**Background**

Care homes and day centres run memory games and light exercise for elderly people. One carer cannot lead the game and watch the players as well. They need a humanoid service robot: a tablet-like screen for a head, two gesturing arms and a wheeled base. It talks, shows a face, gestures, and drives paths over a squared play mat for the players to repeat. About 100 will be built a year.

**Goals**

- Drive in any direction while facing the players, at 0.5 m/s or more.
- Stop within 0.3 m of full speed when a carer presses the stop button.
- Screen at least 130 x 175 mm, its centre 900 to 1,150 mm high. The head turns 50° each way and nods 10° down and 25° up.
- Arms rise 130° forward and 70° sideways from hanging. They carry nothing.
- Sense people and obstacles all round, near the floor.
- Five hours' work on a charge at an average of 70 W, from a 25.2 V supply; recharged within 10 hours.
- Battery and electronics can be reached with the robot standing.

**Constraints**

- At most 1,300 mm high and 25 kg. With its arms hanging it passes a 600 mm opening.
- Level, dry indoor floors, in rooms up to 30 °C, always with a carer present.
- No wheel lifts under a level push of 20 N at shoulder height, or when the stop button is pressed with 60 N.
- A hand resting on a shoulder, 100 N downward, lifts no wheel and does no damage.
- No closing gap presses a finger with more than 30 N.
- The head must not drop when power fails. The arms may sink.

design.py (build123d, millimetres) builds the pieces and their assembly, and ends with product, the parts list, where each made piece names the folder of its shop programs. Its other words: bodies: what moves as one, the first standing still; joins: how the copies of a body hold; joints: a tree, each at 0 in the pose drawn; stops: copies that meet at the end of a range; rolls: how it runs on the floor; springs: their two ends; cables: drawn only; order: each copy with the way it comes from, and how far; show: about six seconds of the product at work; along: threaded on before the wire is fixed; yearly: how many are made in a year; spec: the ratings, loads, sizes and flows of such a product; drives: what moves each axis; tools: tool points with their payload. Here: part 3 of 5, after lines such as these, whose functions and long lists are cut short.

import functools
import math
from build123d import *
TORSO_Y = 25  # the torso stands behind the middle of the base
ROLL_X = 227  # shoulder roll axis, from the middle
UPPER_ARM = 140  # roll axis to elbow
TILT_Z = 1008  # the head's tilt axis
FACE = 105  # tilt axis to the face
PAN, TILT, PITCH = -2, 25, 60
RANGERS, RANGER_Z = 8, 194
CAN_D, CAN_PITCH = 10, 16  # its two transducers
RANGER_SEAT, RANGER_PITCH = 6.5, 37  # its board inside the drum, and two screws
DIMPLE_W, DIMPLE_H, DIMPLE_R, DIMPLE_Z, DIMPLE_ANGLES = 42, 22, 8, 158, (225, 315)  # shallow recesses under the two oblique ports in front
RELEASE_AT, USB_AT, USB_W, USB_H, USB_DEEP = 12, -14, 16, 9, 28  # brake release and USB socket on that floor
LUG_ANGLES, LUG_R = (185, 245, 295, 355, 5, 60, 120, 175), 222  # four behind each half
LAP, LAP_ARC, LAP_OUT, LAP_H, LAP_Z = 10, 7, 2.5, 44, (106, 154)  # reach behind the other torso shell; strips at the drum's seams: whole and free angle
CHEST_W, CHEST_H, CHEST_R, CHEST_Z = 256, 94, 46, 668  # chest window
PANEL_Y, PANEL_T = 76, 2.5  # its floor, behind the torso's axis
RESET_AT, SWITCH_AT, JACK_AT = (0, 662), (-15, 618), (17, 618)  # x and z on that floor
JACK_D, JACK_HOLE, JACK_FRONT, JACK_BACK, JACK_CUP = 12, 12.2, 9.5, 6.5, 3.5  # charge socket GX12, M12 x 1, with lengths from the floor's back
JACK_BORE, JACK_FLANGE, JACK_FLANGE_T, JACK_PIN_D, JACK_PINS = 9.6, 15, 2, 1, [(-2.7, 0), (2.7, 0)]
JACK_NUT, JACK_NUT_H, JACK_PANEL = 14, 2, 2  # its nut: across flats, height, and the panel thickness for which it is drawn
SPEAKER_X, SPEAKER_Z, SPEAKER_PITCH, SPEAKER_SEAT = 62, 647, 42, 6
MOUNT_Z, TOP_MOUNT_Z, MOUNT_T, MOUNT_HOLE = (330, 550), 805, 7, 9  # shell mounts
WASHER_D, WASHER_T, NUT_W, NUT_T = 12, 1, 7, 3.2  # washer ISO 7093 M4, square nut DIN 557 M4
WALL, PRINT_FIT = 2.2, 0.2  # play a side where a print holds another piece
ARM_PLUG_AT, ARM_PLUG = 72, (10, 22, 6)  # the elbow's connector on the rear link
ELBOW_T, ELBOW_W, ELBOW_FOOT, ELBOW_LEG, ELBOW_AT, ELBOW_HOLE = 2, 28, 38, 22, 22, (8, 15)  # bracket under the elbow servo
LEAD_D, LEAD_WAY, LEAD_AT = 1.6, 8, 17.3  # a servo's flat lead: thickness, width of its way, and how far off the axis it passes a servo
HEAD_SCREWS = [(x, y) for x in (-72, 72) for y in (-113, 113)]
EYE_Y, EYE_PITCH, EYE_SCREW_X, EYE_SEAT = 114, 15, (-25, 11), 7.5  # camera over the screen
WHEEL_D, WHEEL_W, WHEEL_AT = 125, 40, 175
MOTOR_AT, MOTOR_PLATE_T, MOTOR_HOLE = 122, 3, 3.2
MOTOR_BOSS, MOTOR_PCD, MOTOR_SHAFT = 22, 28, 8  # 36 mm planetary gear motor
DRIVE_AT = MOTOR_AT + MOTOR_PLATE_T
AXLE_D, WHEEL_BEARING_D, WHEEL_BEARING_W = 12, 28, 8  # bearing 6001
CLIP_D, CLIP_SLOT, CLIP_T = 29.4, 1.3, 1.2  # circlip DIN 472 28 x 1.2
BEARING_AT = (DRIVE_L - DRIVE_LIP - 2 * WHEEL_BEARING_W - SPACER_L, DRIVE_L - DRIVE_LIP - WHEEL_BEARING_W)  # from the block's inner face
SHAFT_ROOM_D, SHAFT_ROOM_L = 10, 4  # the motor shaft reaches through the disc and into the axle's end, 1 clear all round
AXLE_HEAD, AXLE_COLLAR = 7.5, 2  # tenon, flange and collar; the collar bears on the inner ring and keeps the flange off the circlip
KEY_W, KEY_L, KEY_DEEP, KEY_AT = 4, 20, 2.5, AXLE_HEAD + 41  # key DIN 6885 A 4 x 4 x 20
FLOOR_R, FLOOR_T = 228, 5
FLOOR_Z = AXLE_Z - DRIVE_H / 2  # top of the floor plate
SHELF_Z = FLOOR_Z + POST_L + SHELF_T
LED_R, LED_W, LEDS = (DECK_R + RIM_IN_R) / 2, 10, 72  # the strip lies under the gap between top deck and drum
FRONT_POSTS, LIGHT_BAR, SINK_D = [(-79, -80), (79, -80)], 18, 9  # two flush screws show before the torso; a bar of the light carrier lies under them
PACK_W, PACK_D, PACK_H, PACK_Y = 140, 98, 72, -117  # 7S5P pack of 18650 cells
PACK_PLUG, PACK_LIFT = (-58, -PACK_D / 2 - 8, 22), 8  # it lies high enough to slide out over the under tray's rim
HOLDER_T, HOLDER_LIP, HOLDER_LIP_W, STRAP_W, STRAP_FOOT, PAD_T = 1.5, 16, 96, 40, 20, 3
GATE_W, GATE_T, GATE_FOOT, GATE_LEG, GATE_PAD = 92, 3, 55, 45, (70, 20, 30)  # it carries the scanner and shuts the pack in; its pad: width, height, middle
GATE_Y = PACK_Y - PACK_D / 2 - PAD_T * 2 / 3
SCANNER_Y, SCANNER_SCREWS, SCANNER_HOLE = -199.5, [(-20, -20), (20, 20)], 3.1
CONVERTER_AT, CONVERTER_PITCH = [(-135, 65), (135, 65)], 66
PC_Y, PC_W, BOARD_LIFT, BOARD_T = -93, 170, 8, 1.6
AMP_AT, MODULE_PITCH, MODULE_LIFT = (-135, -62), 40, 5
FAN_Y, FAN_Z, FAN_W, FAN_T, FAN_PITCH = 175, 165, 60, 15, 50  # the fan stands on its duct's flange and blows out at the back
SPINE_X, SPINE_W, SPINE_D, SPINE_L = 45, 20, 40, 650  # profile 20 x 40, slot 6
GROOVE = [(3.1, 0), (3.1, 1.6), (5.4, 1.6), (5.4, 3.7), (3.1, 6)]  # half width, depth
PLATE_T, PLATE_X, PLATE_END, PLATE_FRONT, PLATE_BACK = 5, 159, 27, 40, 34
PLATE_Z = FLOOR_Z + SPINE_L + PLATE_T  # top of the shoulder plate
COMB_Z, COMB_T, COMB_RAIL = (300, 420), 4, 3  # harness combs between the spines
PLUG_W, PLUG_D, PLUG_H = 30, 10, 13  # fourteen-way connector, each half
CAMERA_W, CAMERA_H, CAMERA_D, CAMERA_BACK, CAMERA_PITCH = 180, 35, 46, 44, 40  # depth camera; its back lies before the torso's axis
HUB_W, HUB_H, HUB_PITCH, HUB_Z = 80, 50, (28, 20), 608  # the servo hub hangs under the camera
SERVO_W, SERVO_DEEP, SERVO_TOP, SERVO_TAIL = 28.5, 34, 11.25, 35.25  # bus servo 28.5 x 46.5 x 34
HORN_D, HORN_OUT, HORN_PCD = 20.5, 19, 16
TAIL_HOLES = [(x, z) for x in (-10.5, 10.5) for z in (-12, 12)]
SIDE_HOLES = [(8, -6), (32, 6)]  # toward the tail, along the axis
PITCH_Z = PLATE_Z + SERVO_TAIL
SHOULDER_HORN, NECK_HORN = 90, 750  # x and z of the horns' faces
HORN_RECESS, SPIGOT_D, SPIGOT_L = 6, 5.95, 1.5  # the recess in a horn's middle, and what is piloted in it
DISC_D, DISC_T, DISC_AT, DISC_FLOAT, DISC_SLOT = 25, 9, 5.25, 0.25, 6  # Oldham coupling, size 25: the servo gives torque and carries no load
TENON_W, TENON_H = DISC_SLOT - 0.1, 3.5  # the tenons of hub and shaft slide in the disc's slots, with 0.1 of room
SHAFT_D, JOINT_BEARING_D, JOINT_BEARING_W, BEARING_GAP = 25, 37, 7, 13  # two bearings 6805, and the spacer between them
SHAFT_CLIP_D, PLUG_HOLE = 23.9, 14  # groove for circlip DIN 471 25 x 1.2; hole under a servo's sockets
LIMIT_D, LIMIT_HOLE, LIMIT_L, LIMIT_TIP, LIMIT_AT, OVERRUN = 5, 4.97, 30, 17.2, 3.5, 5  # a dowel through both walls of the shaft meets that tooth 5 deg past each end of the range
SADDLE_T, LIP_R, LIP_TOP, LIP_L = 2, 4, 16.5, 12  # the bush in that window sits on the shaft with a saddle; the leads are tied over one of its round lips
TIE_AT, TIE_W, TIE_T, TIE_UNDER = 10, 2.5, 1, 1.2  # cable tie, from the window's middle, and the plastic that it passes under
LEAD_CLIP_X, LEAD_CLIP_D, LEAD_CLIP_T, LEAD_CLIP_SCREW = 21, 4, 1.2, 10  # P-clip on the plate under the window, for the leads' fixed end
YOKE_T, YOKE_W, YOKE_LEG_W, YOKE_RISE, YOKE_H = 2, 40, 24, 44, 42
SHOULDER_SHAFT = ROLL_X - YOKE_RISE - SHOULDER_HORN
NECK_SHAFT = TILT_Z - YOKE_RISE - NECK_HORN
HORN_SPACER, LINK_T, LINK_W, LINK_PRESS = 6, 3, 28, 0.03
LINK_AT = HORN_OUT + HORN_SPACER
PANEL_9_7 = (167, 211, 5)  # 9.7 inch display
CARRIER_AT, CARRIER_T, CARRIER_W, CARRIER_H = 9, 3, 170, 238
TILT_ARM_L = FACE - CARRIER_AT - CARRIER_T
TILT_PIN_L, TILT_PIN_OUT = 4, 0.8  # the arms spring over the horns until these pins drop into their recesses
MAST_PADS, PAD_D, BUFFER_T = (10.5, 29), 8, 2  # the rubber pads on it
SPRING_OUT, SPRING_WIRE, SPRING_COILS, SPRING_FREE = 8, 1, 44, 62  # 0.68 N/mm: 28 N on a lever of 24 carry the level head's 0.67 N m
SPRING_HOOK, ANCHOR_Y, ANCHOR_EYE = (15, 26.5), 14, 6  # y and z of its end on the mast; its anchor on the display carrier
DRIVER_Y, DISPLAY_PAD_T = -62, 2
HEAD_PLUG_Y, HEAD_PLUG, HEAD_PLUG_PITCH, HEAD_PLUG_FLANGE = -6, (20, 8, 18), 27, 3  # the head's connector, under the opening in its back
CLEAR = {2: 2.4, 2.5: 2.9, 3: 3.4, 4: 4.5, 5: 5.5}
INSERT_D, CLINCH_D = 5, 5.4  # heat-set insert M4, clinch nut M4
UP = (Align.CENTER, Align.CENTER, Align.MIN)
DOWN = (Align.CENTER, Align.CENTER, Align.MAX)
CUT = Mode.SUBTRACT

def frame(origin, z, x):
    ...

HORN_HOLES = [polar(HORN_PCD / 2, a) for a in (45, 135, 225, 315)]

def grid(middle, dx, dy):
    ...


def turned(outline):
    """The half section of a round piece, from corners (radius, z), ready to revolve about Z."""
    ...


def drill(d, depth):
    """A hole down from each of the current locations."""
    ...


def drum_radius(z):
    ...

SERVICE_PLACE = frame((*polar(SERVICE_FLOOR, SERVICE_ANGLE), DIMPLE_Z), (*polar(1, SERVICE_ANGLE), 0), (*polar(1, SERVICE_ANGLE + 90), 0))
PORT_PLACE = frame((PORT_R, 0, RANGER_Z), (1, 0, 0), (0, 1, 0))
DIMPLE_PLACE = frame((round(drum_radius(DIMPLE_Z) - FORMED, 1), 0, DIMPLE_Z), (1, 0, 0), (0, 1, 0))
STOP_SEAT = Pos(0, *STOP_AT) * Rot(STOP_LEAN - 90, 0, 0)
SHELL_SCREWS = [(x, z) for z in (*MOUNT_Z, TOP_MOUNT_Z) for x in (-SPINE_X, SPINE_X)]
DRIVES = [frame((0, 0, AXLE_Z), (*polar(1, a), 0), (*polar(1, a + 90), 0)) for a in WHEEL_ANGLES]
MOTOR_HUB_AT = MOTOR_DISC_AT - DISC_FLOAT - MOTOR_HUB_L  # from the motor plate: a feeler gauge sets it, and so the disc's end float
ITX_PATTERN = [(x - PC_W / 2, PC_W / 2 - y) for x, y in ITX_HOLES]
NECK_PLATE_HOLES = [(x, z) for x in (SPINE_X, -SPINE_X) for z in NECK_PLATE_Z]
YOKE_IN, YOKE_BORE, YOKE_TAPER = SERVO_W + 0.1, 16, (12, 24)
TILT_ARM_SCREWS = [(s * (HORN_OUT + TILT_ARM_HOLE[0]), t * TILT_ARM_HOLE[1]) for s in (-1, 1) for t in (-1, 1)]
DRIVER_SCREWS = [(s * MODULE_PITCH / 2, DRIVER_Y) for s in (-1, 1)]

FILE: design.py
HEAD_PLUG_SCREWS = [(s * HEAD_PLUG_PITCH / 2, HEAD_PLUG_Y) for s in (-1, 1)]


def make_display_carrier():
    with BuildPart() as carrier:
        with BuildSketch():
            RectangleRounded(CARRIER_W, CARRIER_H, 12)
            with Locations((0, CARRIER_H / 2)):
                RectangleRounded(76, 50, 5, mode=CUT)  # round the camera
            with Locations((0, 51)):
                RectangleRounded(140, 64, 10, mode=CUT)
            with Locations((-49, -60), (49, -60)):
                RectangleRounded(42, 82, 10, mode=CUT)
            with Locations((0, -90), (0, -36)):
                RectangleRounded(36, 34, 8, mode=CUT)
        extrude(amount=CARRIER_T)
        with Locations(*HEAD_SCREWS):
            Hole(CLEAR[3] / 2)
        with Locations(*TILT_ARM_SCREWS, *DRIVER_SCREWS, *HEAD_PLUG_SCREWS, (0, ANCHOR_Y)):
            Hole(3 / 2)  # M3
    return carrier.part


def make_display_pad():
    """Foam strip between display and carrier, squeezed by three tenths."""
    with BuildPart() as pad:
        with BuildSketch():
            RectangleRounded(9, PANEL_9_7[1] - 20, 2)
        extrude(amount=DISPLAY_PAD_T)
    return pad.part


def spring_ends():
    """The balance spring's ends on the mast and on the anchor, about the tilt axis."""
    return Vector(0, *SPRING_HOOK), (Rot(-TILT, 0, 0) * Pos(0, ANCHOR_EYE - TILT_ARM_L, ANCHOR_Y)).position


SPRING_L = round((spring_ends()[1] - spring_ends()[0]).length, 1)


def make_balance_spring():
    with BuildPart() as spring:
        with BuildSketch():
            Circle(SPRING_OUT / 2)
            Circle(SPRING_OUT / 2 - SPRING_WIRE, mode=CUT)
        extrude(amount=SPRING_L)
    return spring.part


# ================================================================ Bought parts

HEADS = {"ISO4762": {2: (3.8, 2, 1.5), 2.5: (4.5, 2.5, 2), 3: (5.5, 3, 2.5), 4: (7, 4, 3), 5: (8.5, 5, 4)},  # diameter, height, key
         "ISO7380": {2.5: (4.7, 1.4, 1.5), 3: (5.7, 1.65, 2), 4: (7.6, 2.2, 2.5), 5: (9.5, 2.75, 3)},
         "ISO10642": {4: (SINK_D, 0, 2.5)}, "ISO4026": {4: (4, 0, 2)}, "TAPPING": {2.2: (4.2, 1.8, 1.4), 2.9: (5.5, 2.4, 1.8)}}


@functools.cache
def make_screw(name):
    kind, size = name.split()
    d, length = map(float, size.lstrip("M").split("x"))
    head, high, key = HEADS[kind][d]
    r, h = d / 2, head / 2
    tip = [(0, -length), (0.3, -length), (r, 0.8 * d - length)] if kind == "TAPPING" else [(0, -length), (0.38 * d, -length), (r, 0.12 * d - length)]
    crown = {"ISO4762": [(r, 0), (h, 0), (h, 0.9 * high), (h - 0.1 * high, high)], "ISO7380": [(r, 0), (h, 0), (h, 0.15 * high), (0.8 * h, 0.65 * high), (0.45 * h, high)],
             "ISO10642": [(r, r - h), (h, 0)], "ISO4026": [(r, 0)], "TAPPING": [(r, 0), (h, 0), (h, 0.58 * high), (0.65 * h, high)]}[kind]
    top = crown[-1][1]
    with BuildPart() as screw:
        revolve(turned([*tip, *crown, (0, top)]), axis=Axis.Z)
        with BuildSketch(Plane.XY.offset(top)):
            if kind == "TAPPING":
                Rectangle(1.6 * key, 0.4 * key)
                Rectangle(0.4 * key, 1.6 * key)
            else:
                RegularPolygon(key / 2, 6, major_radius=False)
        extrude(amount=-0.4 * d, mode=CUT)
    return screw.part


@functools.cache
def make_ring(outside, bore, width):
    """A washer, an insert or one ring of a bearing."""
    with BuildPart() as ring:
        with BuildSketch():
            Circle(outside / 2)
            Circle(bore / 2, mode=CUT)
        extrude(amount=width)
    return ring.part


def make_insert():
    with BuildPart() as insert:
        Cylinder(INSERT_D / 2, 6, align=DOWN)
        Hole(4 / 2)
    return insert.part


def make_standoff(size, length, stud):
    with BuildPart() as standoff:
        with BuildSketch():
            RegularPolygon({3: 5.5, 4: 7}[size] / 2, 6, major_radius=False)
        extrude(amount=length)
        Cylinder(size / 2, stud, align=DOWN)
        with Locations((0, 0, length)):
            drill(size, min(length - 2, 10))
    return standoff.part


def make_thin_nut():
    with BuildPart() as nut:
        with BuildSketch(Plane.XY.offset(JACK_PANEL)):
            RegularPolygon(JACK_NUT / 2, 6, major_radius=False)
            Circle(JACK_D / 2 + 0.04, mode=CUT)
        extrude(amount=JACK_NUT_H)
    return nut.part


def make_square_nut():
    with BuildPart() as nut:
        Box(NUT_W, NUT_W, NUT_T, align=UP)
        Hole(4 / 2)
    return nut.part

def make_dowel_pin():
    with BuildPart() as pin:
        Cylinder(HORN_RECESS / 2, TILT_PIN_L, align=UP)
        chamfer(pin.edges().filter_by(GeomType.CIRCLE), 0.6)
    return pin.part


def make_limit_pin():
    with BuildPart() as pin:
        Cylinder(LIMIT_D / 2, LIMIT_L, align=UP)
        chamfer(pin.edges().filter_by(GeomType.CIRCLE), 0.3)
    return pin.part


def make_lead_clip():
    """The lead runs along y; the legs lie shut under their screw."""
    r = LEAD_CLIP_D / 2
    with BuildPart() as clip:
        with BuildSketch(Plane.XZ):
            Rectangle(LEAD_CLIP_SCREW + 5, 2 * LEAD_CLIP_T, align=(Align.MIN, Align.MIN))
            with Locations((0, r + LEAD_CLIP_T)):
                Circle(r + LEAD_CLIP_T)
                Circle(r, mode=CUT)
        extrude(amount=5, both=True)
        fillet(clip.edges().filter_by(Axis.Z).group_by(Axis.X)[-1], 4)
        with Locations((LEAD_CLIP_SCREW, 0)):
            Hole(4.4 / 2)
    return clip.part


def make_cable_tie():
    """Drawn round a lip of the lead bush and the leads on it."""
    high = TIE_UNDER + LEAD_D
    with BuildPart() as tie:
        with BuildSketch(Plane.YZ):
            with Locations(((TIE_UNDER - LEAD_D) / 2, 0)):
                RectangleRounded(high + 2 * TIE_T, LIP_L + 2 * TIE_T, TIE_T)
                Rectangle(high, LIP_L, mode=CUT)
        extrude(amount=TIE_W / 2, both=True)
        with Locations((0, -0.5, -LIP_L / 2)):
            Box(4.7, 5, 3.6, align=DOWN)
    return tie.part


def make_stop_pad():
    with BuildPart() as pad:
        Cone(PAD_D / 2 - 0.65, PAD_D / 2, BUFFER_T, align=DOWN)
    return pad.part


def make_spring_anchor():
    with BuildPart() as anchor:
        with BuildSketch():
            RegularPolygon(5.5 / 2, 6, major_radius=False)
        extrude(amount=2.5)
        Cylinder(3 / 2, CARRIER_T, align=DOWN)
        with BuildSketch(Plane.YZ):
            with Locations((0, ANCHOR_EYE / 2 + 1.25)):
                SlotOverall(ANCHOR_EYE + 2.5, 5, rotation=90)
            with Locations((0, ANCHOR_EYE)):
                Circle(1, mode=CUT)
        extrude(amount=1, both=True)
    return anchor.part


def make_coupling_disc():
    with BuildPart() as disc:
        Cylinder(DISC_D / 2, DISC_T, align=UP)
        Box(DISC_SLOT, DISC_D, TENON_H, align=UP, mode=CUT)
        with Locations((0, 0, DISC_T)):
            Box(DISC_D, DISC_SLOT, TENON_H, align=DOWN, mode=CUT)
    return disc.part


def make_motor_coupling_disc():
    with BuildPart() as disc:
        add(make_coupling_disc())
        Hole(SHAFT_ROOM_D / 2)
    return disc.part


def make_hammer_nut():
    with BuildPart() as nut:
        with BuildSketch(Plane.YZ):
            Polygon((-5, 0), (-5, -2.1), (-4, -3.1), (4, -3.1), (5, -2.1), (5, 0), (2.9, 0), (2.9, 1.3), (-2.9, 1.3), (-2.9, 0), align=None)
        extrude(amount=6, both=True)
        with Locations((4, 0, GROOVE[1][1] - GROOVE[-1][1] + 1.5)):
            Sphere(1.5)  # the sprung ball bears on the groove's floor, so that the nut stays where it is put
        Hole(4 / 2)
    return nut.part


def make_circlip():
    with BuildPart() as clip:
        with BuildSketch():
            Circle(CLIP_D / 2)
            with Locations((0, -0.6)):
                Circle(12.4, mode=CUT)
            with Locations((-4.7, -11.4), (4.7, -11.4)):
                Circle(2.2)
                Circle(1, mode=CUT)
            Rectangle(5.4, CLIP_D, align=(Align.CENTER, Align.MAX), mode=CUT)
        extrude(amount=CLIP_T)
    return clip.part


def make_shaft_circlip():
    inner = SHAFT_CLIP_D / 2
    with BuildPart() as clip:
        with BuildSketch():
            with Locations((0, 0.6)):
                Circle(inner + 2.4)
            with Locations((-4.1, -7), (4.1, -7)):
                Rectangle(4, inner, align=(Align.CENTER, Align.MAX))
            Circle(inner + 4.4, mode=Mode.INTERSECT)
            Circle(inner, mode=CUT)
            Rectangle(4.2, SHAFT_D, align=(Align.CENTER, Align.MAX), mode=CUT)
            with Locations((-4.1, -13.8), (4.1, -13.8)):
                Circle(1, mode=CUT)
        extrude(amount=CLIP_T)
    return clip.part


def make_clinch_nut():
    with BuildPart() as nut:
        revolve(turned([(2, -0.9), (CLINCH_D / 2, -0.9), (CLINCH_D / 2, 0), (3.95, 0), (3.95, 2), (2, 2)]), axis=Axis.Z)
    return nut.part


def make_bush(hole, length, flange):
    """A plastic bush that keeps a cable off the edge of a hole; wall and flange are 1 thick."""
    r = hole / 2
    with BuildPart() as bush:
        revolve(turned([(r - 1, 1 - length), (r - 0.4, 1 - length), (r, 1.7 - length), (r, 0), (flange / 2, 0), (flange / 2, 1), (r - 0.7, 1), (r - 1, 0.7)]), axis=Axis.Z)
    return bush.part


def make_grommet():
    with BuildPart() as grommet:
        with Locations((0, 0, -1), (0, 0, YOKE_T + 1)):
            Cylinder(YOKE_BORE / 2 + 2.5, 2)
        fillet(grommet.edges(), 0.8)
        Cylinder(YOKE_BORE / 2, YOKE_T, align=UP)
        Hole(YOKE_BORE / 2 - 2)  # a servo plug passes
    return grommet.part


def make_panel_connector():
    """Socket and plug, mated: the socket snaps into a panel 4 thick."""
    with BuildPart() as connector:
        Box(PLUG_W, PLUG_D, 2 * PLUG_H)
        with Locations((0, 0, COMB_T / 2)):
            Box(PLUG_W + 5, PLUG_D, 1.5, align=UP)
        with BuildSketch(Plane.XZ):  # wings
            Polygon((-PLUG_W / 2 - 0.8, -COMB_T / 2), (-PLUG_W / 2, -8), (PLUG_W / 2, -8), (PLUG_W / 2 + 0.8, -COMB_T / 2), align=None)
        extrude(amount=2.5, both=True)
        with Locations((0, PLUG_D / 2, PLUG_H)):
            Box(3.4, 3, 9, align=(Align.CENTER, Align.MIN, Align.MAX))  # the plug's latch
    return connector.part


def make_head_connector():
    """Flanged socket and plug, mated."""
    width, depth, height = HEAD_PLUG
    with BuildPart() as connector:
        with BuildSketch():
            SlotOverall(HEAD_PLUG_PITCH + depth, depth)
            with GridLocations(HEAD_PLUG_PITCH, 0, 2, 1):
                Circle(CLEAR[3] / 2, mode=CUT)
        extrude(amount=HEAD_PLUG_FLANGE)
        Box(width, depth, height, align=UP)
        with Locations((0, -depth / 2, height)):
            Box(5, 2, 8, align=(Align.CENTER, Align.MAX, Align.MAX))  # the plug's latch
    return connector.part


def make_elbow_connector():
    """Socket and plug, mated; a barbed peg on the socket snaps into the link."""
    peg = CLEAR[4] / 2
    with BuildPart() as connector:
        Box(*ARM_PLUG, align=DOWN)
        revolve(turned([(0, 0), (peg - 0.1, 0), (peg - 0.1, LINK_T), (peg + 0.4, LINK_T), (peg - 0.8, LINK_T + 2.5), (0, LINK_T + 2.5)]), axis=Axis.Z)
        Box(1.4, 2 * CLEAR[4], LINK_T + 2.5, align=UP, mode=CUT)
    return connector.part


def make_usb_socket():
    with BuildPart() as socket:
        Box(USB_W + 4, USB_H + 4, 1.5, align=UP)
        Box(USB_W, USB_H, USB_DEEP, align=DOWN)
        with BuildSketch(Plane.XZ):  # wings that snap behind the panel
            Polygon((-USB_W / 2 - 0.8, -PANEL_T), (-USB_W / 2, -8), (USB_W / 2, -8), (USB_W / 2 + 0.8, -PANEL_T), align=None)
        extrude(amount=2.5, both=True)
        with BuildSketch(Plane.XY.offset(1.5)):
            Rectangle(12.5, 5.1)  # USB type A
            with Locations((0, 1)):
                Rectangle(11.1, 1.8, mode=CUT)
        extrude(amount=-9, mode=CUT)
    return socket.part


def make_key():
    with BuildPart() as key:
        with BuildSketch():
            SlotOverall(KEY_L, KEY_W)
        extrude(amount=KEY_W)
    return key.part


ROLLERS, ROLLER_R, ROLLER_L, ROW_AT = 8, 9, 28, (10, 30)
ROLLER_PINS = 55.2, 2  # radius of their ring, and of a pin


def make_wheel_rollers():
    """One row of barrel rollers."""
    middle = WHEEL_D / 2 - ROLLER_R
    end = math.sqrt((WHEEL_D / 2) ** 2 - (ROLLER_L / 2) ** 2)
    with BuildPart() as roller:
        with BuildSketch():
            with BuildLine():
                ThreePointArc((end, -ROLLER_L / 2), (WHEEL_D / 2, 0), (end, ROLLER_L / 2))
                Polyline((end, ROLLER_L / 2), (middle, ROLLER_L / 2), (middle, -ROLLER_L / 2), (end, -ROLLER_L / 2))
            make_face()
        revolve(axis=Axis((middle, 0, 0), (0, 1, 0)))
    with BuildPart() as row:
        Torus(*ROLLER_PINS)
        with PolarLocations(0, ROLLERS):
            add(roller.part)
    return row.part


def make_wheel_hub():
    with BuildPart() as hub:
        revolve(turned([(AXLE_D / 2, 0), (13, 0), (13, 14), (36, 14), (36, 3), (42, 3), (42, WHEEL_W - 3), (36, WHEEL_W - 3), (36, WHEEL_W - 14), (13, WHEEL_W - 14),
                        (13, WHEEL_W), (AXLE_D / 2, WHEEL_W)]), axis=Axis.Z)
        for k, z in enumerate(ROW_AT):
            with Locations((0, 0, z)):
                with PolarLocations(50, ROLLERS, (1 - k) * 180 / ROLLERS):
                    Box(20, 5, 12)
                Torus(*ROLLER_PINS, mode=CUT)
        with PolarLocations(24.5, 6):
            Hole(7)
        with Locations((0, -AXLE_D / 2, 0)):
            Box(KEY_W, 3.6, WHEEL_W, align=UP, mode=CUT)  # keyway
    return hub.part


def make_servo_case():
    """The output axis is z, the tail points along -y and holds the two bus sockets."""
    with BuildPart() as case:
        with BuildSketch() as outline:
            with Locations((0, (SERVO_TOP - SERVO_TAIL) / 2)):
                Rectangle(SERVO_W, SERVO_TOP + SERVO_TAIL)
            chamfer(outline.vertices().group_by(Axis.Y)[-1], 3)
        extrude(amount=SERVO_DEEP / 2, both=True)
        Hole(4.1)
        with Locations(*[frame((0, 0, s * SERVO_DEEP / 2), (0, 0, s), (1, 0, 0)) for s in (-1, 1)]):
            drill(HORN_D + 0.6, 2.1)
        with Locations(*[frame((x, -SERVO_TAIL, z), (0, -1, 0), (1, 0, 0)) for x, z in TAIL_HOLES]):
            drill(2.5, 5)
        with Locations(*[frame((s * SERVO_W / 2, -down, along), (s, 0, 0), (0, 1, 0)) for s in (-1, 1) for down, _ in SIDE_HOLES for _, along in SIDE_HOLES]):
            drill(2.5, 5)
        with Locations((0, -SERVO_TAIL, 0)):
            Box(11, 10, 10, mode=CUT)
    return case.part


def make_servo_horn():
    """Horn, output shaft and idler."""
    with BuildPart() as horn:
        Cylinder(4, 2 * HORN_OUT)
        with Locations(*[frame((0, 0, s * HORN_OUT), (0, 0, s), (1, 0, 0)) for s in (-1, 1)]):
            Cylinder(HORN_D / 2, 4, align=DOWN)
            drill(HORN_RECESS, 2)
            with Locations(*HORN_HOLES):
                drill(2, 4)
    return horn.part


def make_battery():
    with BuildPart() as pack:
        Box(PACK_W, PACK_D, PACK_H, align=UP)
        fillet(pack.edges(), 3)
        with Locations(PACK_PLUG):
            Box(16, 8, 8, align=(Align.CENTER, Align.MIN, Align.CENTER))  # socket XT60
    return pack.part


def make_scanner():
    with BuildPart() as scanner:
        Box(50, 50, 40, align=UP)
        fillet(scanner.edges().filter_by(Axis.Z), 3)
        revolve(turned([(0, 40), (22, 40), (22, 48), (20, 48), (18, 68), (16, 70), (0, 70)]), axis=Axis.Z)
        with Locations(*[frame((x, y, 0), (0, 0, -1), (1, 0, 0)) for x, y in SCANNER_SCREWS]):
            drill(3, 7)
    return scanner.part


def make_converter():
    with BuildPart() as converter:
        with BuildSketch():
            RectangleRounded(52, CONVERTER_PITCH + 12, 6)
            with GridLocations(0, CONVERTER_PITCH, 1, 2):
                Circle(CLEAR[4] / 2, mode=CUT)
        extrude(amount=3)
        Box(52, 54, 28, align=UP)
        with Locations((0, 0, 28)):
            with GridLocations(7, 0, 6, 1):
                Box(4, 54, 6, align=DOWN, mode=CUT)  # fins
    return converter.part


def make_computer():
    with BuildPart() as pc:
        with BuildSketch():
            Rectangle(PC_W, PC_W)
            with Locations(*ITX_PATTERN):
                Circle(3.96 / 2, mode=CUT)
        extrude(amount=BOARD_T)
        with Locations((0, -15, BOARD_T)):  # cooler with its fan
            Box(84, 84, 32, align=UP)
            with Locations((0, 0, 32)):
                drill(76, 10)
                Cylinder(16, 10, align=DOWN)
                with PolarLocations(26, 7):
                    Box(22, 2, 10, align=DOWN)
        with Locations((0, -70, BOARD_T)):
            Box(72, 16, 8, align=UP)  # memory
        with Locations((0, PC_W / 2 - 9, BOARD_T)):
            Box(70, 18, 16, align=UP)  # sockets for the head and the chest
        with Locations((9 - PC_W / 2, 0, BOARD_T), (PC_W / 2 - 9, 0, BOARD_T)):
            Box(18, 90, 16, align=UP)  # sockets for the base
    return pc.part


def module(width, depth):
    """A small bought board on two spacers, with a chip and a row of sockets along each of its longer edges."""
    with BuildPart() as board:
        with BuildSketch(Plane.XY.offset(MODULE_LIFT)):
            RectangleRounded(width, depth, 2)
        extrude(amount=BOARD_T)
        with Locations((0, 0, MODULE_LIFT + BOARD_T)):
            Box(14, 14, 2, align=UP)
            with GridLocations(width - 8, 0, 2, 1):
                Box(8, depth - 8, 8, align=UP)
        with GridLocations(0, MODULE_PITCH, 1, 2):
            Cylinder(3, MODULE_LIFT, align=UP)
            Hole(CLEAR[3] / 2)
    return board.part


def make_amplifier():
    return module(44, 52)


def make_display_driver():
    return module(56, 62)


def make_fan():
    with BuildPart() as fan:
        with BuildSketch():
            RectangleRounded(FAN_W, FAN_W, 5)
            Circle(FAN_W / 2 - 1.5, mode=CUT)
            Circle(13)
            with PolarLocations(20.5, 7):
                Rectangle(19, 1.5, rotation=20)
            with GridLocations(FAN_PITCH, FAN_PITCH, 2, 2):
                Circle(CLEAR[4] / 2, mode=CUT)
        extrude(amount=FAN_T)
    return fan.part


def make_ranger():
    with BuildPart() as ranger:
        Box(RANGER_PITCH + 6, 15, BOARD_T, align=DOWN)
        with GridLocations(RANGER_PITCH, 0, 2, 1):
            Hole(1.2)
        with GridLocations(CAN_PITCH, 0, 2, 1):
            Cylinder(CAN_D / 2, RANGER_SEAT + 1.5, align=UP)
        with Locations((0, 0, -BOARD_T)):
            Box(14, 6, 6, align=DOWN)  # two bus sockets
    return ranger.part


def make_led_strip():
    """Its adhesive back is z = 0, and the LEDs shine along +z."""
    with BuildPart() as strip:
        with BuildSketch():
            Circle(LED_R + LED_W / 2)
            Circle(LED_R - LED_W / 2, mode=CUT)
        extrude(amount=0.6)
        with PolarLocations(LED_R, LEDS):
            Box(5, 5, 2, align=UP)
    return strip.part


def make_depth_camera():
    """Its back is z = 0."""
    with BuildPart() as camera:
        with BuildSketch():
            RectangleRounded(CAMERA_W, CAMERA_H, 6)
        extrude(amount=CAMERA_D)
        fillet(camera.faces().sort_by(Axis.Z)[-1].edges(), 2)
        with BuildSketch(Plane.XY.offset(CAMERA_D)):
            with GridLocations(86, 0, 2, 1):
                SlotOverall(84, 23)
        extrude(amount=-1.5, mode=CUT)
        with Locations(*[(x, 0, CAMERA_D - 1.5) for x in (-45, 20, 45)]):
            drill(12, 2)  # projector and two lenses
        with Locations(*[frame((s * CAMERA_PITCH / 2, 0, 0), (0, 0, -1), (1, 0, 0)) for s in (-1, 1)]):
            drill(3, 7)
    return camera.part


def make_power_switch():
    with BuildPart() as switch:
        Box(21, 15, 2, align=UP)
        Box(19, 12.7, 11, align=DOWN)
        with BuildSketch(Plane.XZ):
            Polygon((-8.3, 2), (8.3, 2), (8.3, 5), (-8.3, 3), align=None)
            with Locations((-3.5, -14), (3.5, -14)):
                Rectangle(0.8, 6.2)
        extrude(amount=2.4, both=True)
        with BuildSketch(Plane.XZ):  # wings that snap behind the panel
            Polygon((-10.1, -PANEL_T), (-9.5, -7), (9.5, -7), (10.1, -PANEL_T), align=None)
        extrude(amount=3, both=True)
    return switch.part


def make_charge_socket():
    """The back of the panel lies on its flange, at z = 0."""
    with BuildPart() as shell:
        Cylinder(JACK_D / 2, JACK_BACK, align=DOWN)
        Cylinder(JACK_FLANGE / 2, JACK_FLANGE_T, align=DOWN)
        Cylinder(JACK_D / 2, JACK_FRONT, align=UP)
        chamfer(shell.faces().sort_by(Axis.Z)[-1].edges(), 0.4)
        Hole(JACK_BORE / 2)
        with Locations((0, JACK_BORE / 2)):  # slot for the plug's key
            Box(2.2, 1.2, JACK_FRONT, align=UP, mode=CUT)
    return shell.part


def make_socket_insert():
    with BuildPart() as insert:
        with BuildSketch(Plane.XY.offset(-JACK_BACK)):
            Circle(JACK_BORE / 2 - 0.03)
            with Locations(*JACK_PINS):
                Circle(JACK_PIN_D / 2 + 0.03, mode=CUT)
        extrude(amount=JACK_BACK + 1)
    return insert.part


def make_socket_pins():
    with BuildPart() as pins:
        with Locations(*[(x, y, -JACK_BACK - JACK_CUP) for x, y in JACK_PINS]):
            Cylinder(JACK_PIN_D / 2, JACK_CUP + JACK_BACK + JACK_FRONT - 2, align=UP)
            Cylinder(0.32 * JACK_PIN_D, JACK_CUP - 0.5, align=UP, mode=CUT)  # solder cups
        chamfer(pins.faces().group_by(Axis.Z)[-1].edges(), 0.2)
    return pins.part


def make_display():
    with BuildPart() as display:
        Box(*PANEL_9_7, align=UP)
    return display.part


def make_face_camera():
    """The lens and the lamp point along -z."""
    with BuildPart() as camera:
        with Locations((sum(EYE_SCREW_X) / 2, 0, 0)):
            Box(44, 11, BOARD_T, align=UP)
        Cylinder(3.7, EYE_SEAT - 1, align=DOWN)
        with Locations((-EYE_PITCH, 0, 0)):
            Cylinder(2.7, EYE_SEAT - 1, align=DOWN)
        with Locations((-7, 0, BOARD_T)):
            Box(9, 5, 7, align=UP)  # socket
        with Locations(*[(x, 0) for x in EYE_SCREW_X]):
            Hole(1.2)
    return camera.part


def make_microphones():
    with BuildPart() as board:
        Box(38, 36, BOARD_T, align=UP)
        with Locations(*[(x, y, BOARD_T) for x, y in grid((0, 0), 26, 26)]):
            Cylinder(3, 9 - 2 - WALL - BOARD_T, align=UP)
        Box(9, 6, 4, align=DOWN)  # socket
    return board.part


# ================================================================ Catalogue units: wheel motor, stop button, reset button, brake release, loudspeaker

PLANETARY_GEAR_MOTOR_D = 36  # gearbox diameter
PLANETARY_GEAR_MOTOR_MOTOR = 35.8  # motor diameter
PLANETARY_GEAR_MOTOR_GEAR = 39.5  # gearbox length, longer with each stage
PLANETARY_GEAR_MOTOR_CAN = 57  # motor length behind it
PLANETARY_GEAR_MOTOR_ENC = 14  # encoder's length behind the motor, without its plug; 0 without one
PLANETARY_GEAR_MOTOR_SHAFT = 8  # shaft diameter
PLANETARY_GEAR_MOTOR_FLAT = 7  # shaft thickness at the flat
PLANETARY_GEAR_MOTOR_CUT = 15  # length of the flat
PLANETARY_GEAR_MOTOR_E = 20  # shaft length from the front face
PLANETARY_GEAR_MOTOR_BOSS = 22  # centring boss diameter
PLANETARY_GEAR_MOTOR_BH = 2.5  # centring boss height
PLANETARY_GEAR_MOTOR_PCD = 28  # bolt circle
PLANETARY_GEAR_MOTOR_N = 4  # tapped holes
PLANETARY_GEAR_MOTOR_MS = 3  # thread of the holes
PLANETARY_GEAR_MOTOR_DEEP = 7  # depth of the holes


def make_planetary_gear_motor_gearbox():
    with BuildPart() as box:
        with Locations((0, 0, -PLANETARY_GEAR_MOTOR_GEAR / 2)):
            Cylinder(PLANETARY_GEAR_MOTOR_D / 2, PLANETARY_GEAR_MOTOR_GEAR)
        chamfer(box.edges(), 0.4)
        with BuildSketch(Plane.XY.offset(-PLANETARY_GEAR_MOTOR_DEEP - 1), Plane.XY.offset(2 - PLANETARY_GEAR_MOTOR_GEAR)):
            Circle(PLANETARY_GEAR_MOTOR_D / 2)
            Circle(PLANETARY_GEAR_MOTOR_D / 2 - 0.4, mode=Mode.SUBTRACT)
        extrude(amount=0.5, mode=Mode.SUBTRACT)  # joints of front cover, ring gear and motor flange
        with Locations((0, 0, PLANETARY_GEAR_MOTOR_BH / 2)):
            Cylinder(PLANETARY_GEAR_MOTOR_BOSS / 2, PLANETARY_GEAR_MOTOR_BH)
        with PolarLocations(PLANETARY_GEAR_MOTOR_PCD / 2, PLANETARY_GEAR_MOTOR_N, 45):
            Cylinder(PLANETARY_GEAR_MOTOR_MS / 2, 2 * PLANETARY_GEAR_MOTOR_DEEP, mode=Mode.SUBTRACT)
        Cylinder(PLANETARY_GEAR_MOTOR_SHAFT / 2 + 0.1, 2 * PLANETARY_GEAR_MOTOR_DEEP, mode=Mode.SUBTRACT)
    return box.part


def make_planetary_gear_motor_motor():
    end = -PLANETARY_GEAR_MOTOR_GEAR - PLANETARY_GEAR_MOTOR_CAN
    with BuildPart() as motor:
        with Locations((0, 0, end + PLANETARY_GEAR_MOTOR_CAN / 2)):
            Cylinder(PLANETARY_GEAR_MOTOR_MOTOR / 2, PLANETARY_GEAR_MOTOR_CAN)
        fillet(motor.edges().group_by(Axis.Z)[0], PLANETARY_GEAR_MOTOR_MOTOR * 0.03)
        with Locations((0, 0, end + PLANETARY_GEAR_MOTOR_CAN * 0.45)):
            Cylinder(PLANETARY_GEAR_MOTOR_MOTOR / 2 + 0.08, PLANETARY_GEAR_MOTOR_CAN * 0.6)  # flux ring rolled round the can
        if PLANETARY_GEAR_MOTOR_ENC:
            with Locations((0, 0, end - PLANETARY_GEAR_MOTOR_ENC / 2)):
                Cylinder(PLANETARY_GEAR_MOTOR_MOTOR * 0.45, PLANETARY_GEAR_MOTOR_ENC)  # encoder under its cap
            with Locations((0, -PLANETARY_GEAR_MOTOR_MOTOR * 0.2, end - PLANETARY_GEAR_MOTOR_ENC - 2)):
                Box(15, 5, 5)  # six-way plug
            with Locations((0, -PLANETARY_GEAR_MOTOR_MOTOR * 0.2, end - PLANETARY_GEAR_MOTOR_ENC - 3)):
                Box(13, 3.6, 4, mode=Mode.SUBTRACT)
        else:
            with Locations((0, 0, end - 1)):
                Cylinder(PLANETARY_GEAR_MOTOR_MOTOR * 0.16, 2)  # rear bearing
            with Locations((PLANETARY_GEAR_MOTOR_MOTOR * 0.33, 0, end - 2.5), (-PLANETARY_GEAR_MOTOR_MOTOR * 0.33, 0, end - 2.5)):
                Box(0.5, PLANETARY_GEAR_MOTOR_MOTOR * 0.09, 7)  # terminals
    return motor.part


def make_planetary_gear_motor_shaft():
    with BuildPart() as shaft:
        with Locations((0, 0, (PLANETARY_GEAR_MOTOR_E - PLANETARY_GEAR_MOTOR_DEEP) / 2)):
            Cylinder(PLANETARY_GEAR_MOTOR_SHAFT / 2, PLANETARY_GEAR_MOTOR_E + PLANETARY_GEAR_MOTOR_DEEP)
        chamfer(shaft.edges().group_by(Axis.Z)[-1], 0.4)
        with Locations((PLANETARY_GEAR_MOTOR_FLAT, 0, PLANETARY_GEAR_MOTOR_E - PLANETARY_GEAR_MOTOR_CUT / 2)):
            Box(PLANETARY_GEAR_MOTOR_SHAFT, PLANETARY_GEAR_MOTOR_SHAFT, PLANETARY_GEAR_MOTOR_CUT, mode=Mode.SUBTRACT)  # the flat
    return shaft.part


EMERGENCY_STOP_D = 22  # threaded body in the hole
EMERGENCY_STOP_COLLAR = 29.5  # collar diameter
EMERGENCY_STOP_COLLAR_H = 11  # collar height
EMERGENCY_STOP_HEAD = 40  # mushroom head diameter
EMERGENCY_STOP_HEAD_H = 19  # head height
EMERGENCY_STOP_RISE = 39  # head's top above the panel, without a key
EMERGENCY_STOP_TRAVEL = 5  # travel to the latch
EMERGENCY_STOP_KEY_D = 0  # lock barrel in the head, 0 for twist release
EMERGENCY_STOP_PANEL = 2  # panel thickness that it is drawn for
EMERGENCY_STOP_MAX_PANEL = 5  # thickest panel
EMERGENCY_STOP_NUT = 29  # fixing ring diameter
EMERGENCY_STOP_NUT_H = 6  # fixing ring height
EMERGENCY_STOP_DEEP = 47  # depth behind the panel's front, without solder tabs
EMERGENCY_STOP_BLOCK_W = 10  # width of one contact block
EMERGENCY_STOP_BLOCK_L = 38  # length of the contact blocks
EMERGENCY_STOP_BLOCKS = 2  # contact blocks side by side
EMERGENCY_STOP_SCREW = 5.5  # head of a terminal screw, turned from behind (0: solder tabs)
EMERGENCY_STOP_TERM_W = 0  # solder tab's width (0: screw terminals)
EMERGENCY_STOP_TERM_T = 0  # solder tab's thickness
EMERGENCY_STOP_TERM_L = 0  # solder tab's length


def make_emergency_stop_body():
    with BuildPart() as body:
        Cylinder(EMERGENCY_STOP_COLLAR / 2, EMERGENCY_STOP_COLLAR_H, align=(Align.CENTER, Align.CENTER, Align.MIN))
        fillet(body.edges().group_by(Axis.Z)[-1], 1.2)
        Cylinder(EMERGENCY_STOP_D / 2, EMERGENCY_STOP_MAX_PANEL + EMERGENCY_STOP_NUT_H + 2, rotation=(180, 0, 0), align=(Align.CENTER, Align.CENTER, Align.MIN))
        with Locations((0, 0, EMERGENCY_STOP_COLLAR_H)):
            Cylinder(0.41 * EMERGENCY_STOP_D + 0.15, 2 * EMERGENCY_STOP_TRAVEL + 2, mode=Mode.SUBTRACT)  # the head's stem slides here
    return body.part


def make_emergency_stop_head():
    with BuildPart() as head:
        with Locations((0, 0, EMERGENCY_STOP_RISE - EMERGENCY_STOP_HEAD_H / 2)):
            Cylinder(EMERGENCY_STOP_HEAD / 2, EMERGENCY_STOP_HEAD_H)
        fillet(head.edges().group_by(Axis.Z)[-1], 0.5 * EMERGENCY_STOP_HEAD_H)
        fillet(head.edges().group_by(Axis.Z)[0], 1.5)
        with Locations((0, 0, EMERGENCY_STOP_COLLAR_H - 0.8)):
            Cylinder(0.41 * EMERGENCY_STOP_D, EMERGENCY_STOP_RISE - EMERGENCY_STOP_COLLAR_H - 2, align=(Align.CENTER, Align.CENTER, Align.MIN))
        if EMERGENCY_STOP_KEY_D:
            with Locations((0, 0, EMERGENCY_STOP_RISE - 1)):
                Cylinder(EMERGENCY_STOP_KEY_D / 2, 5, align=(Align.CENTER, Align.CENTER, Align.MIN))
            with Locations((0, 0, EMERGENCY_STOP_RISE + 4)):
                Box(2, 0.55 * EMERGENCY_STOP_KEY_D, 6, mode=Mode.SUBTRACT)  # keyway
        else:
            with BuildSketch(Plane.XY.offset(EMERGENCY_STOP_RISE)):  # arrows that show the way to turn
                for a in (0, 120, 240):
                    SlotArc(CenterArc((0, 0), 0.19 * EMERGENCY_STOP_HEAD, a, 60), 0.035 * EMERGENCY_STOP_HEAD)
                    with Locations(Location((0.19 * EMERGENCY_STOP_HEAD * math.cos(math.radians(a)), 0.19 * EMERGENCY_STOP_HEAD * math.sin(math.radians(a)), 0), (0, 0, a + 30))):
                        RegularPolygon(0.07 * EMERGENCY_STOP_HEAD, 3)
            extrude(amount=-0.7, mode=Mode.SUBTRACT)
    return head.part


def make_emergency_stop_nut():
    with BuildPart() as nut:
        with Locations((0, 0, -EMERGENCY_STOP_PANEL - EMERGENCY_STOP_NUT_H / 2)):
            Cylinder(EMERGENCY_STOP_NUT / 2, EMERGENCY_STOP_NUT_H)
            with PolarLocations(EMERGENCY_STOP_NUT / 2, 12):
                Cylinder(0.05 * EMERGENCY_STOP_NUT, EMERGENCY_STOP_NUT_H, mode=Mode.SUBTRACT)
            Cylinder(EMERGENCY_STOP_D / 2, EMERGENCY_STOP_NUT_H, mode=Mode.SUBTRACT)
    return nut.part


def make_emergency_stop_contacts():
    top = -EMERGENCY_STOP_MAX_PANEL - EMERGENCY_STOP_NUT_H - 2
    with BuildPart() as contacts:
        with Locations((0, 0, top - 3)):
            Box(EMERGENCY_STOP_COLLAR, EMERGENCY_STOP_COLLAR, 6)  # coupling on the body's end
        fillet(contacts.edges().filter_by(Axis.Z), 2)
        with Locations((0, 0, (top - 6 - EMERGENCY_STOP_DEEP) / 2)):
            with GridLocations(EMERGENCY_STOP_BLOCK_W, 0, EMERGENCY_STOP_BLOCKS, 1):
                Box(EMERGENCY_STOP_BLOCK_W - 0.3, EMERGENCY_STOP_BLOCK_L, EMERGENCY_STOP_DEEP + top - 6)
        if EMERGENCY_STOP_SCREW:
            with GridLocations(EMERGENCY_STOP_BLOCK_W, EMERGENCY_STOP_BLOCK_L, EMERGENCY_STOP_BLOCKS, 2):
                with Locations((0, 0, 8 - EMERGENCY_STOP_DEEP)):
                    Box(4.5, 12, 4.5, mode=Mode.SUBTRACT)  # the wire goes in at the block's end
            with GridLocations(EMERGENCY_STOP_BLOCK_W, EMERGENCY_STOP_BLOCK_L - 10, EMERGENCY_STOP_BLOCKS, 2):
                with Locations((0, 0, -EMERGENCY_STOP_DEEP)):
                    Cylinder(EMERGENCY_STOP_SCREW / 2 + 0.5, 6, mode=Mode.SUBTRACT)
                with Locations((0, 0, 2.2 - EMERGENCY_STOP_DEEP)):
                    Cylinder(EMERGENCY_STOP_SCREW / 2, 2.4)  # terminal screw, sunk
                with Locations((0, 0, 1 - EMERGENCY_STOP_DEEP)):
                    Box(EMERGENCY_STOP_SCREW, 1, 1.6, mode=Mode.SUBTRACT)
        else:
            with Locations((0, 0, -EMERGENCY_STOP_DEEP - EMERGENCY_STOP_TERM_L / 2)):
                with GridLocations(EMERGENCY_STOP_BLOCK_W, EMERGENCY_STOP_BLOCK_L - 1.6 * EMERGENCY_STOP_TERM_W, EMERGENCY_STOP_BLOCKS, 2):
                    Box(EMERGENCY_STOP_TERM_W, EMERGENCY_STOP_TERM_T, EMERGENCY_STOP_TERM_L)
    return contacts.part


RESET_BARREL = 16  # barrel thread, major diameter
RESET_HEAD = 18  # head diameter
RESET_HEAD_H = 2  # head height
RESET_BUTTON = 12  # button diameter
RESET_RAISE = 0.3  # how far the button stands above the head
RESET_TRAVEL = 2.5  # button travel
RESET_THREAD_L = 15  # threaded length behind the panel's front
RESET_DEPTH = 26  # depth behind the panel's front, without the tabs
RESET_TABS = [[-4.0, 0], [0, 0], [4.0, 0]]  # tabs' places, x and y
RESET_TAB_L = 7  # tab length
RESET_NUT = 18  # nut across flats
RESET_PANEL = 2  # panel thickness for which the nut is drawn
RESET_RING = []  # diameter of the light ring, on lit sizes


def make_reset_body():
    with BuildPart() as body:
        with Locations((0, 0, RESET_HEAD_H / 2)):
            Cylinder(RESET_HEAD / 2, RESET_HEAD_H)
        chamfer(body.edges().sort_by(Axis.Z)[-1], 0.8)
        with Locations((0, 0, -RESET_THREAD_L / 2)):
            Cylinder(RESET_BARREL / 2, RESET_THREAD_L)
        with Locations((0, 0, -RESET_DEPTH / 2)):
            Cylinder(RESET_BARREL / 2 - 1, RESET_DEPTH)  # plastic switch block
        with Locations(*[(x, y, -RESET_DEPTH - RESET_TAB_L / 2) for x, y in RESET_TABS]):
            Box(0.5, 2.2 if RESET_BARREL < 14 else 2.8, RESET_TAB_L)
        with Locations(*[Location((x, y, -RESET_DEPTH - RESET_TAB_L + 2), (0, 90, 0)) for x, y in RESET_TABS]):
            Cylinder(0.6, 1, mode=Mode.SUBTRACT)
        for ring in RESET_RING:  # light ring round the button
            with Locations((0, 0, RESET_HEAD_H)):
                Cylinder(ring / 2, 0.5, mode=Mode.SUBTRACT)
        with Locations((0, 0, RESET_HEAD_H - 2.6 - RESET_TRAVEL)):
            Cylinder(RESET_BUTTON / 2 + 0.1, 9, align=(Align.CENTER, Align.CENTER, Align.MIN), mode=Mode.SUBTRACT)
    return body.part


def make_reset_button():
    with BuildPart() as button:
        with Locations((0, 0, RESET_HEAD_H - 2.5)):
            Cylinder(RESET_BUTTON / 2, 2.5 + RESET_RAISE, align=(Align.CENTER, Align.CENTER, Align.MIN))
        fillet(button.edges().sort_by(Axis.Z)[-1], 0.25)
    return button.part


def make_reset_nut():
    with BuildPart() as nut:
        with BuildSketch(Plane.XY.offset(-RESET_PANEL)):
            RegularPolygon(RESET_NUT / 2, 6, major_radius=False)
            Circle(RESET_BARREL / 2 + 0.04, mode=Mode.SUBTRACT)
        extrude(amount=-3)
    return nut.part


RELEASE_D = 6  # bush thread, major diameter
RELEASE_BUSH = 9  # bush length above the case
RELEASE_L = 13.2  # case length, along the lever's swing
RELEASE_W = 21.8  # case width, with four poles
RELEASE_H = 9.7  # case depth behind the panel, without terminals
RELEASE_LEVER = 10.5  # lever length above the bush
RELEASE_TIP = 3  # lever diameter at the tip
RELEASE_TILT = 12.5  # lever tilt each way
RELEASE_TERM_L = 4.2  # terminal length
RELEASE_NUT, RELEASE_NUT_H = 8, 2  # nut across flats, and its height
RELEASE_PIVOT = RELEASE_BUSH - 0.35 * RELEASE_D


def make_release_body():
    with BuildPart() as body:
        Box(RELEASE_L, RELEASE_W, RELEASE_H, align=DOWN)
        Cylinder(RELEASE_D / 2, RELEASE_BUSH, align=UP)
        with Locations((0, 0, RELEASE_PIVOT - 0.4 * RELEASE_D)):
            Cylinder(0.36 * RELEASE_D + 0.05, RELEASE_BUSH, align=UP, mode=CUT)
        with Locations((0, 0, -RELEASE_H)):
            with GridLocations(4.7, 4.8, 3, 4):
                Box(0.8, 2, RELEASE_TERM_L, align=DOWN)
    return body.part


def make_release_lever():
    reach = RELEASE_BUSH - RELEASE_PIVOT + RELEASE_LEVER - RELEASE_TIP / 2
    with BuildPart() as lever:
        with Locations(Location((0, 0, RELEASE_PIVOT), (0, -RELEASE_TILT, 0))):
            Sphere(0.36 * RELEASE_D)  # turns in the bush
            Cone(0.17 * RELEASE_D, RELEASE_TIP / 2, reach, align=UP)
            with Locations((0, 0, reach)):
                Sphere(RELEASE_TIP / 2)
    return lever.part


def make_release_nut():
    with BuildPart() as nut:
        with BuildSketch():
            RegularPolygon(RELEASE_NUT / 2, 6, major_radius=False)
            Circle(RELEASE_D / 2, mode=CUT)
        extrude(amount=RELEASE_NUT_H)
    return nut.part


SPEAKER_FRAME_W = 52  # frame's width, both ways
SPEAKER_FRAME_DEEP = 32  # depth behind the flange
SPEAKER_FRAME_CUT = 48  # cut-out
SPEAKER_FRAME_PITCH = 42  # between the screw holes, both ways
SPEAKER_FRAME_HOLE = 3.4  # screw hole
SPEAKER_FRAME_TRAY = 18  # basket depth
SPEAKER_FRAME_MAG = 40  # magnet diameter
SPEAKER_FRAME_MAG_T = 8  # magnet thickness
SPEAKER_FRAME_MAG_ID = 20  # magnet's hole
SPEAKER_FRAME_PLATE = 3  # thickness of each steel plate at the magnet

def make_speaker_frame_frame():
    a, b = SPEAKER_FRAME_CUT / 2 - 1.5, min(SPEAKER_FRAME_MAG / 2 + 3, SPEAKER_FRAME_CUT / 2 - 2)
    with BuildPart() as frame:
        with BuildSketch(Plane.XZ):  # 0.8 mm sheet, pressed to a bowl
            with BuildLine():
                Polyline((0, -SPEAKER_FRAME_TRAY), (b, -SPEAKER_FRAME_TRAY), (a + 0.9, 0), (a + 0.9, 0.8), (a, 0.8), (b - 0.9, -SPEAKER_FRAME_TRAY + 0.8), (0, -SPEAKER_FRAME_TRAY + 0.8), close=True)
            make_face()
        revolve(axis=Axis.Z)
        with PolarLocations((a + b) / 2, 4):
            with Locations((0, 0, -SPEAKER_FRAME_TRAY * 0.48)):
                Box(12, SPEAKER_FRAME_CUT * 0.42, SPEAKER_FRAME_TRAY * 0.5, mode=Mode.SUBTRACT)  # windows behind the cone
        with BuildSketch():
            with BuildSketch(mode=Mode.PRIVATE) as rounds:
                Circle(SPEAKER_FRAME_W / 2)
                with GridLocations(SPEAKER_FRAME_PITCH, SPEAKER_FRAME_PITCH, 2, 2):
                    Circle(SPEAKER_FRAME_HOLE)
            make_hull(rounds.sketch.edges())
            Circle(a, mode=Mode.SUBTRACT)
            with GridLocations(SPEAKER_FRAME_PITCH, SPEAKER_FRAME_PITCH, 2, 2):
                Circle(SPEAKER_FRAME_HOLE / 2, mode=Mode.SUBTRACT)
        extrude(amount=0.8)
        with Locations((0, 0, -SPEAKER_FRAME_TRAY), (0, 0, -SPEAKER_FRAME_TRAY - SPEAKER_FRAME_PLATE - SPEAKER_FRAME_MAG_T)):
            Cylinder(SPEAKER_FRAME_MAG / 2 - 1, SPEAKER_FRAME_PLATE, align=(Align.CENTER, Align.CENTER, Align.MAX))
        with Locations((0, 0, -SPEAKER_FRAME_TRAY)):
            Cylinder(SPEAKER_FRAME_MAG_ID / 2 - 2, SPEAKER_FRAME_DEEP - SPEAKER_FRAME_TRAY, align=(Align.CENTER, Align.CENTER, Align.MAX))  # the pole
    return frame.part


def make_speaker_frame_magnet():
    with BuildPart() as magnet:
        with Locations((0, 0, -SPEAKER_FRAME_TRAY - SPEAKER_FRAME_PLATE)):
            Cylinder(SPEAKER_FRAME_MAG / 2, SPEAKER_FRAME_MAG_T, align=(Align.CENTER, Align.CENTER, Align.MAX))
            Cylinder(SPEAKER_FRAME_MAG_ID / 2, SPEAKER_FRAME_MAG_T, align=(Align.CENTER, Align.CENTER, Align.MAX), mode=Mode.SUBTRACT)
        chamfer(magnet.edges().filter_by(GeomType.CIRCLE), 0.5)
    return magnet.part


def make_speaker_frame_cone():
    a, c, low, roll = SPEAKER_FRAME_CUT / 2 - 1.5, SPEAKER_FRAME_MAG_ID / 2 - 1.4, -SPEAKER_FRAME_TRAY + 2.5, 0.08 * SPEAKER_FRAME_W
    with BuildPart() as cone:
        with BuildSketch(Plane.XZ):  # edge, half-round roll, cone and dust cap: one curve drawn twice, 0.4 mm apart
            with BuildLine():
                for z in (0.8, 1.2):
                    Line((a + 1.5, z), (a - 0.5, z))
                    ThreePointArc((a - 0.5, z), (a - 0.5 - roll / 2, z + 0.35 * roll), (a - 0.5 - roll, z))
                    Line((a - 0.5 - roll, z), (c, low + z))
                    ThreePointArc((c, low + z), (c / 2, low + z + 0.26 * c), (0, low + z + 0.35 * c))
                Line((a + 1.5, 0.8), (a + 1.5, 1.2))
                Line((0, low + 0.35 * c + 0.8), (0, low + 0.35 * c + 1.2))
            make_face()
        revolve(axis=Axis.Z)
        with BuildSketch(Plane.XY.offset(0.8)):  # the card ring that holds the edge down
            Circle(SPEAKER_FRAME_W / 2 - 0.5)
            Circle(a + 0.5, mode=Mode.SUBTRACT)
            with GridLocations(SPEAKER_FRAME_PITCH, SPEAKER_FRAME_PITCH, 2, 2):
                Circle(SPEAKER_FRAME_HOLE, mode=Mode.SUBTRACT)
        extrude(amount=1.2)
    return cone.part


def make_speaker_frame_terminals():
    inner = SPEAKER_FRAME_MAG / 2 - 0.9
    long = min(SPEAKER_FRAME_CUT / 2 - 0.8, SPEAKER_FRAME_MAG / 2 + 8) - inner  # so that the tags pass the cut-out
    with BuildPart() as terminals:
        with Locations((0, -inner, -SPEAKER_FRAME_TRAY)):
            Box(10, 2.8, 1, align=(Align.CENTER, Align.MAX, Align.MAX))  # fibre board under the bowl's floor
        with Locations((-3, -inner, -SPEAKER_FRAME_TRAY - 1), (3, -inner, -SPEAKER_FRAME_TRAY - 1)):
            Box(2.4, long, 0.5, align=(Align.CENTER, Align.MAX, Align.MAX))
    return terminals.part


# ================================================================ Where every copy stands

X, Y, Z = (1, 0, 0), (0, 1, 0), (0, 0, 1)
FLIP = Rot(180, 0, 0)
UNDER_FLOOR = FLOOR_Z - FLOOR_T
BOARD_Z = SHELF_Z + BOARD_LIFT
SIDES = (1, -1)  # left, right


def on(z, points, turn=Location()):
    return [Pos(x, y, z) * turn for x, y in points]


def each(parents, *places):
    return [parent * place for parent in parents for place in places]


def facing(origin, way):
    return frame(origin, way, Z if way[0] else X)


BLOCKS = each(DRIVES, Pos(0, 0, DRIVE_AT))
MOTORS = each(DRIVES, Pos(0, 0, MOTOR_AT))
GEAR_MOTORS = each(MOTORS, Rot(0, 0, -90))
AXLES = each(BLOCKS, Pos(0, 0, BEARING_AT[0] - AXLE_HEAD))
MOTOR_HUBS = each(BLOCKS, Pos(0, 0, MOTOR_HUB_AT))
SET_SCREW_TIPS = (PLANETARY_GEAR_MOTOR_FLAT - MOTOR_SHAFT / 2, MOTOR_SHAFT / 2)  # from the axis: on the flat, on the round
WHEELS = each(DRIVES, Pos(0, 0, WHEEL_AT))
PORTS = [Rot(0, 0, 180 + k * 360 / RANGERS) * PORT_PLACE for k in range(RANGERS)]  # five in front, three behind
DIMPLES = [Rot(0, 0, a) * DIMPLE_PLACE for a in DIMPLE_ANGLES]
LUGS = [Rot(0, 0, a) * Pos(LUG_R, 0, FLOOR_Z) for a in LUG_ANGLES]
LAPS = [Rot(0, 0, a + (s * way - 1) * LAP_ARC / 2 - s * way * LAP_OUT) * Pos(drum_radius(z) - drum_radius(LAP_Z[0]), 0, z)
        for z, s in zip(LAP_Z, (-1, 1)) for a, way in ((0, 1), (180, -1))]  # two on the front half, two on the rear
FAN_AT = facing((0, FAN_Y, FAN_Z), (0, -1, 0))
FAN_SCREWS = grid((0, 0), FAN_PITCH, FAN_PITCH)
PACK_AT = Pos(0, PACK_Y, FLOOR_Z + PACK_LIFT + HOLDER_T)
GATE_AT = Pos(0, GATE_Y, FLOOR_Z) * Rot(0, 0, -90)
SCANNER_AT = Pos(0, SCANNER_Y, FLOOR_Z + GATE_T)
RELEASE, USB = SERVICE_PLACE * Pos(RELEASE_AT, 0, -PANEL_T) * Rot(0, 0, 90), SERVICE_PLACE * Pos(USB_AT, 0)
TORSO_AT = Pos(0, TORSO_Y, 0)
ANGLES = [TORSO_AT * Rot(0, 0, a) * Pos(SPINE_X + SPINE_W / 2, 0, SHELF_Z) for a in (0, 180)]
CRADLE_AT = TORSO_AT * frame((0, -CAMERA_BACK, PLATE_Z - PLATE_T), (0, 0, -1), Y)
CAMERA_AT = TORSO_AT * facing((0, -CAMERA_BACK, CHEST_Z), (0, -1, 0))
HUB_AT = TORSO_AT * facing((0, -CAMERA_BACK - BOARD_LIFT, HUB_Z), (0, -1, 0))
STOP = TORSO_AT * STOP_SEAT
RESET, SWITCH, JACK = [TORSO_AT * facing((x, PANEL_Y, z), Y) for x, z in (RESET_AT, SWITCH_AT, JACK_AT)]
JACK_PARTS = ("Charge socket", "Socket insert", "Socket pins")
SHELL_SEATS = [[TORSO_AT * facing((x, s * (MOUNT_T + SPINE_D / 2 * (z in MOUNT_Z)), z), (0, s, 0)) for x, z in SHELL_SCREWS] for s in (-1, 1)]  # front, rear
NECK_SEATS = [TORSO_AT * facing((x, SPINE_D / 2, z), Y) for x, z in NECK_PLATE_HOLES]
SPEAKERS = [TORSO_AT * facing((s * SPEAKER_X, PANEL_Y - PANEL_T - SPEAKER_SEAT - 0.8, SPEAKER_Z), Y) * Rot(0, 0, 180) for s in SIDES]
ARMS = [Pos(s * ROLL_X, TORSO_Y, PITCH_Z) * Rot(PITCH, 0, 0) for s in SIDES]
ELBOWS = each(ARMS, Pos(0, 0, -UPPER_ARM))
NECK_AT = Pos(0, TORSO_Y, TILT_Z) * Rot(0, 0, PAN)
HEAD_AT = NECK_AT * Rot(-TILT, 0, 0)
FACE_AT = HEAD_AT * frame((0, -FACE, 0), Y, (-1, 0, 0))
# The three like joints: left shoulder, right shoulder, neck. The fixed side, and the side that turns.
STANDS = [*[frame((s * SHOULDER_HORN, TORSO_Y, PITCH_Z), (s, 0, 0), (0, s, 0)) for s in SIDES], frame((0, TORSO_Y, NECK_HORN), Z, (-1, 0, 0))]
SHAFTS = [*[arm * frame((s * (SHOULDER_HORN - ROLL_X), 0, 0), (s, 0, 0), (0, 0, s)) for s, arm in zip(SIDES, ARMS)], NECK_AT * frame((0, 0, NECK_HORN - TILT_Z), Z, (0, -1, 0))]
YOKES = [shaft * Pos(0, 0, length) for shaft, length in zip(SHAFTS, (SHOULDER_SHAFT, SHOULDER_SHAFT, NECK_SHAFT))]
IN_YOKES = each(YOKES, frame((0, 0, YOKE_RISE), Y, (-1, 0, 0)))
LEAD_SIDES = (*SIDES, 1)  # the way round each shaft that its leads are wound
BEHIND_HORN = Pos(0, 0, -HORN_OUT)
ELBOW_SERVOS = each(ELBOWS, facing((0, 0, 0), (0, -1, 0)))
ELBOW_BRACKETS = each(ELBOWS, frame((0, -ELBOW_AT, -SERVO_TAIL), (0, 0, -1), Y))
LINKS = each(ARMS, *[frame((0, t * LINK_AT, 0), (0, t, 0), (-t, 0, 0)) for t in (1, -1)])  # rear, front
LINK_ENDS = each(LINKS, Location(), Pos(0, -UPPER_ARM))
TILT_ARMS = [FACE_AT * Rot(0, 0, a) * Pos(HORN_OUT, 0, CARRIER_AT + CARRIER_T) for a in (0, 180)]
EYE_AT = FACE_AT * Pos(0, EYE_Y, EYE_SEAT)
SPRING_AT = NECK_AT * frame(spring_ends()[0], spring_ends()[1] - spring_ends()[0], X)
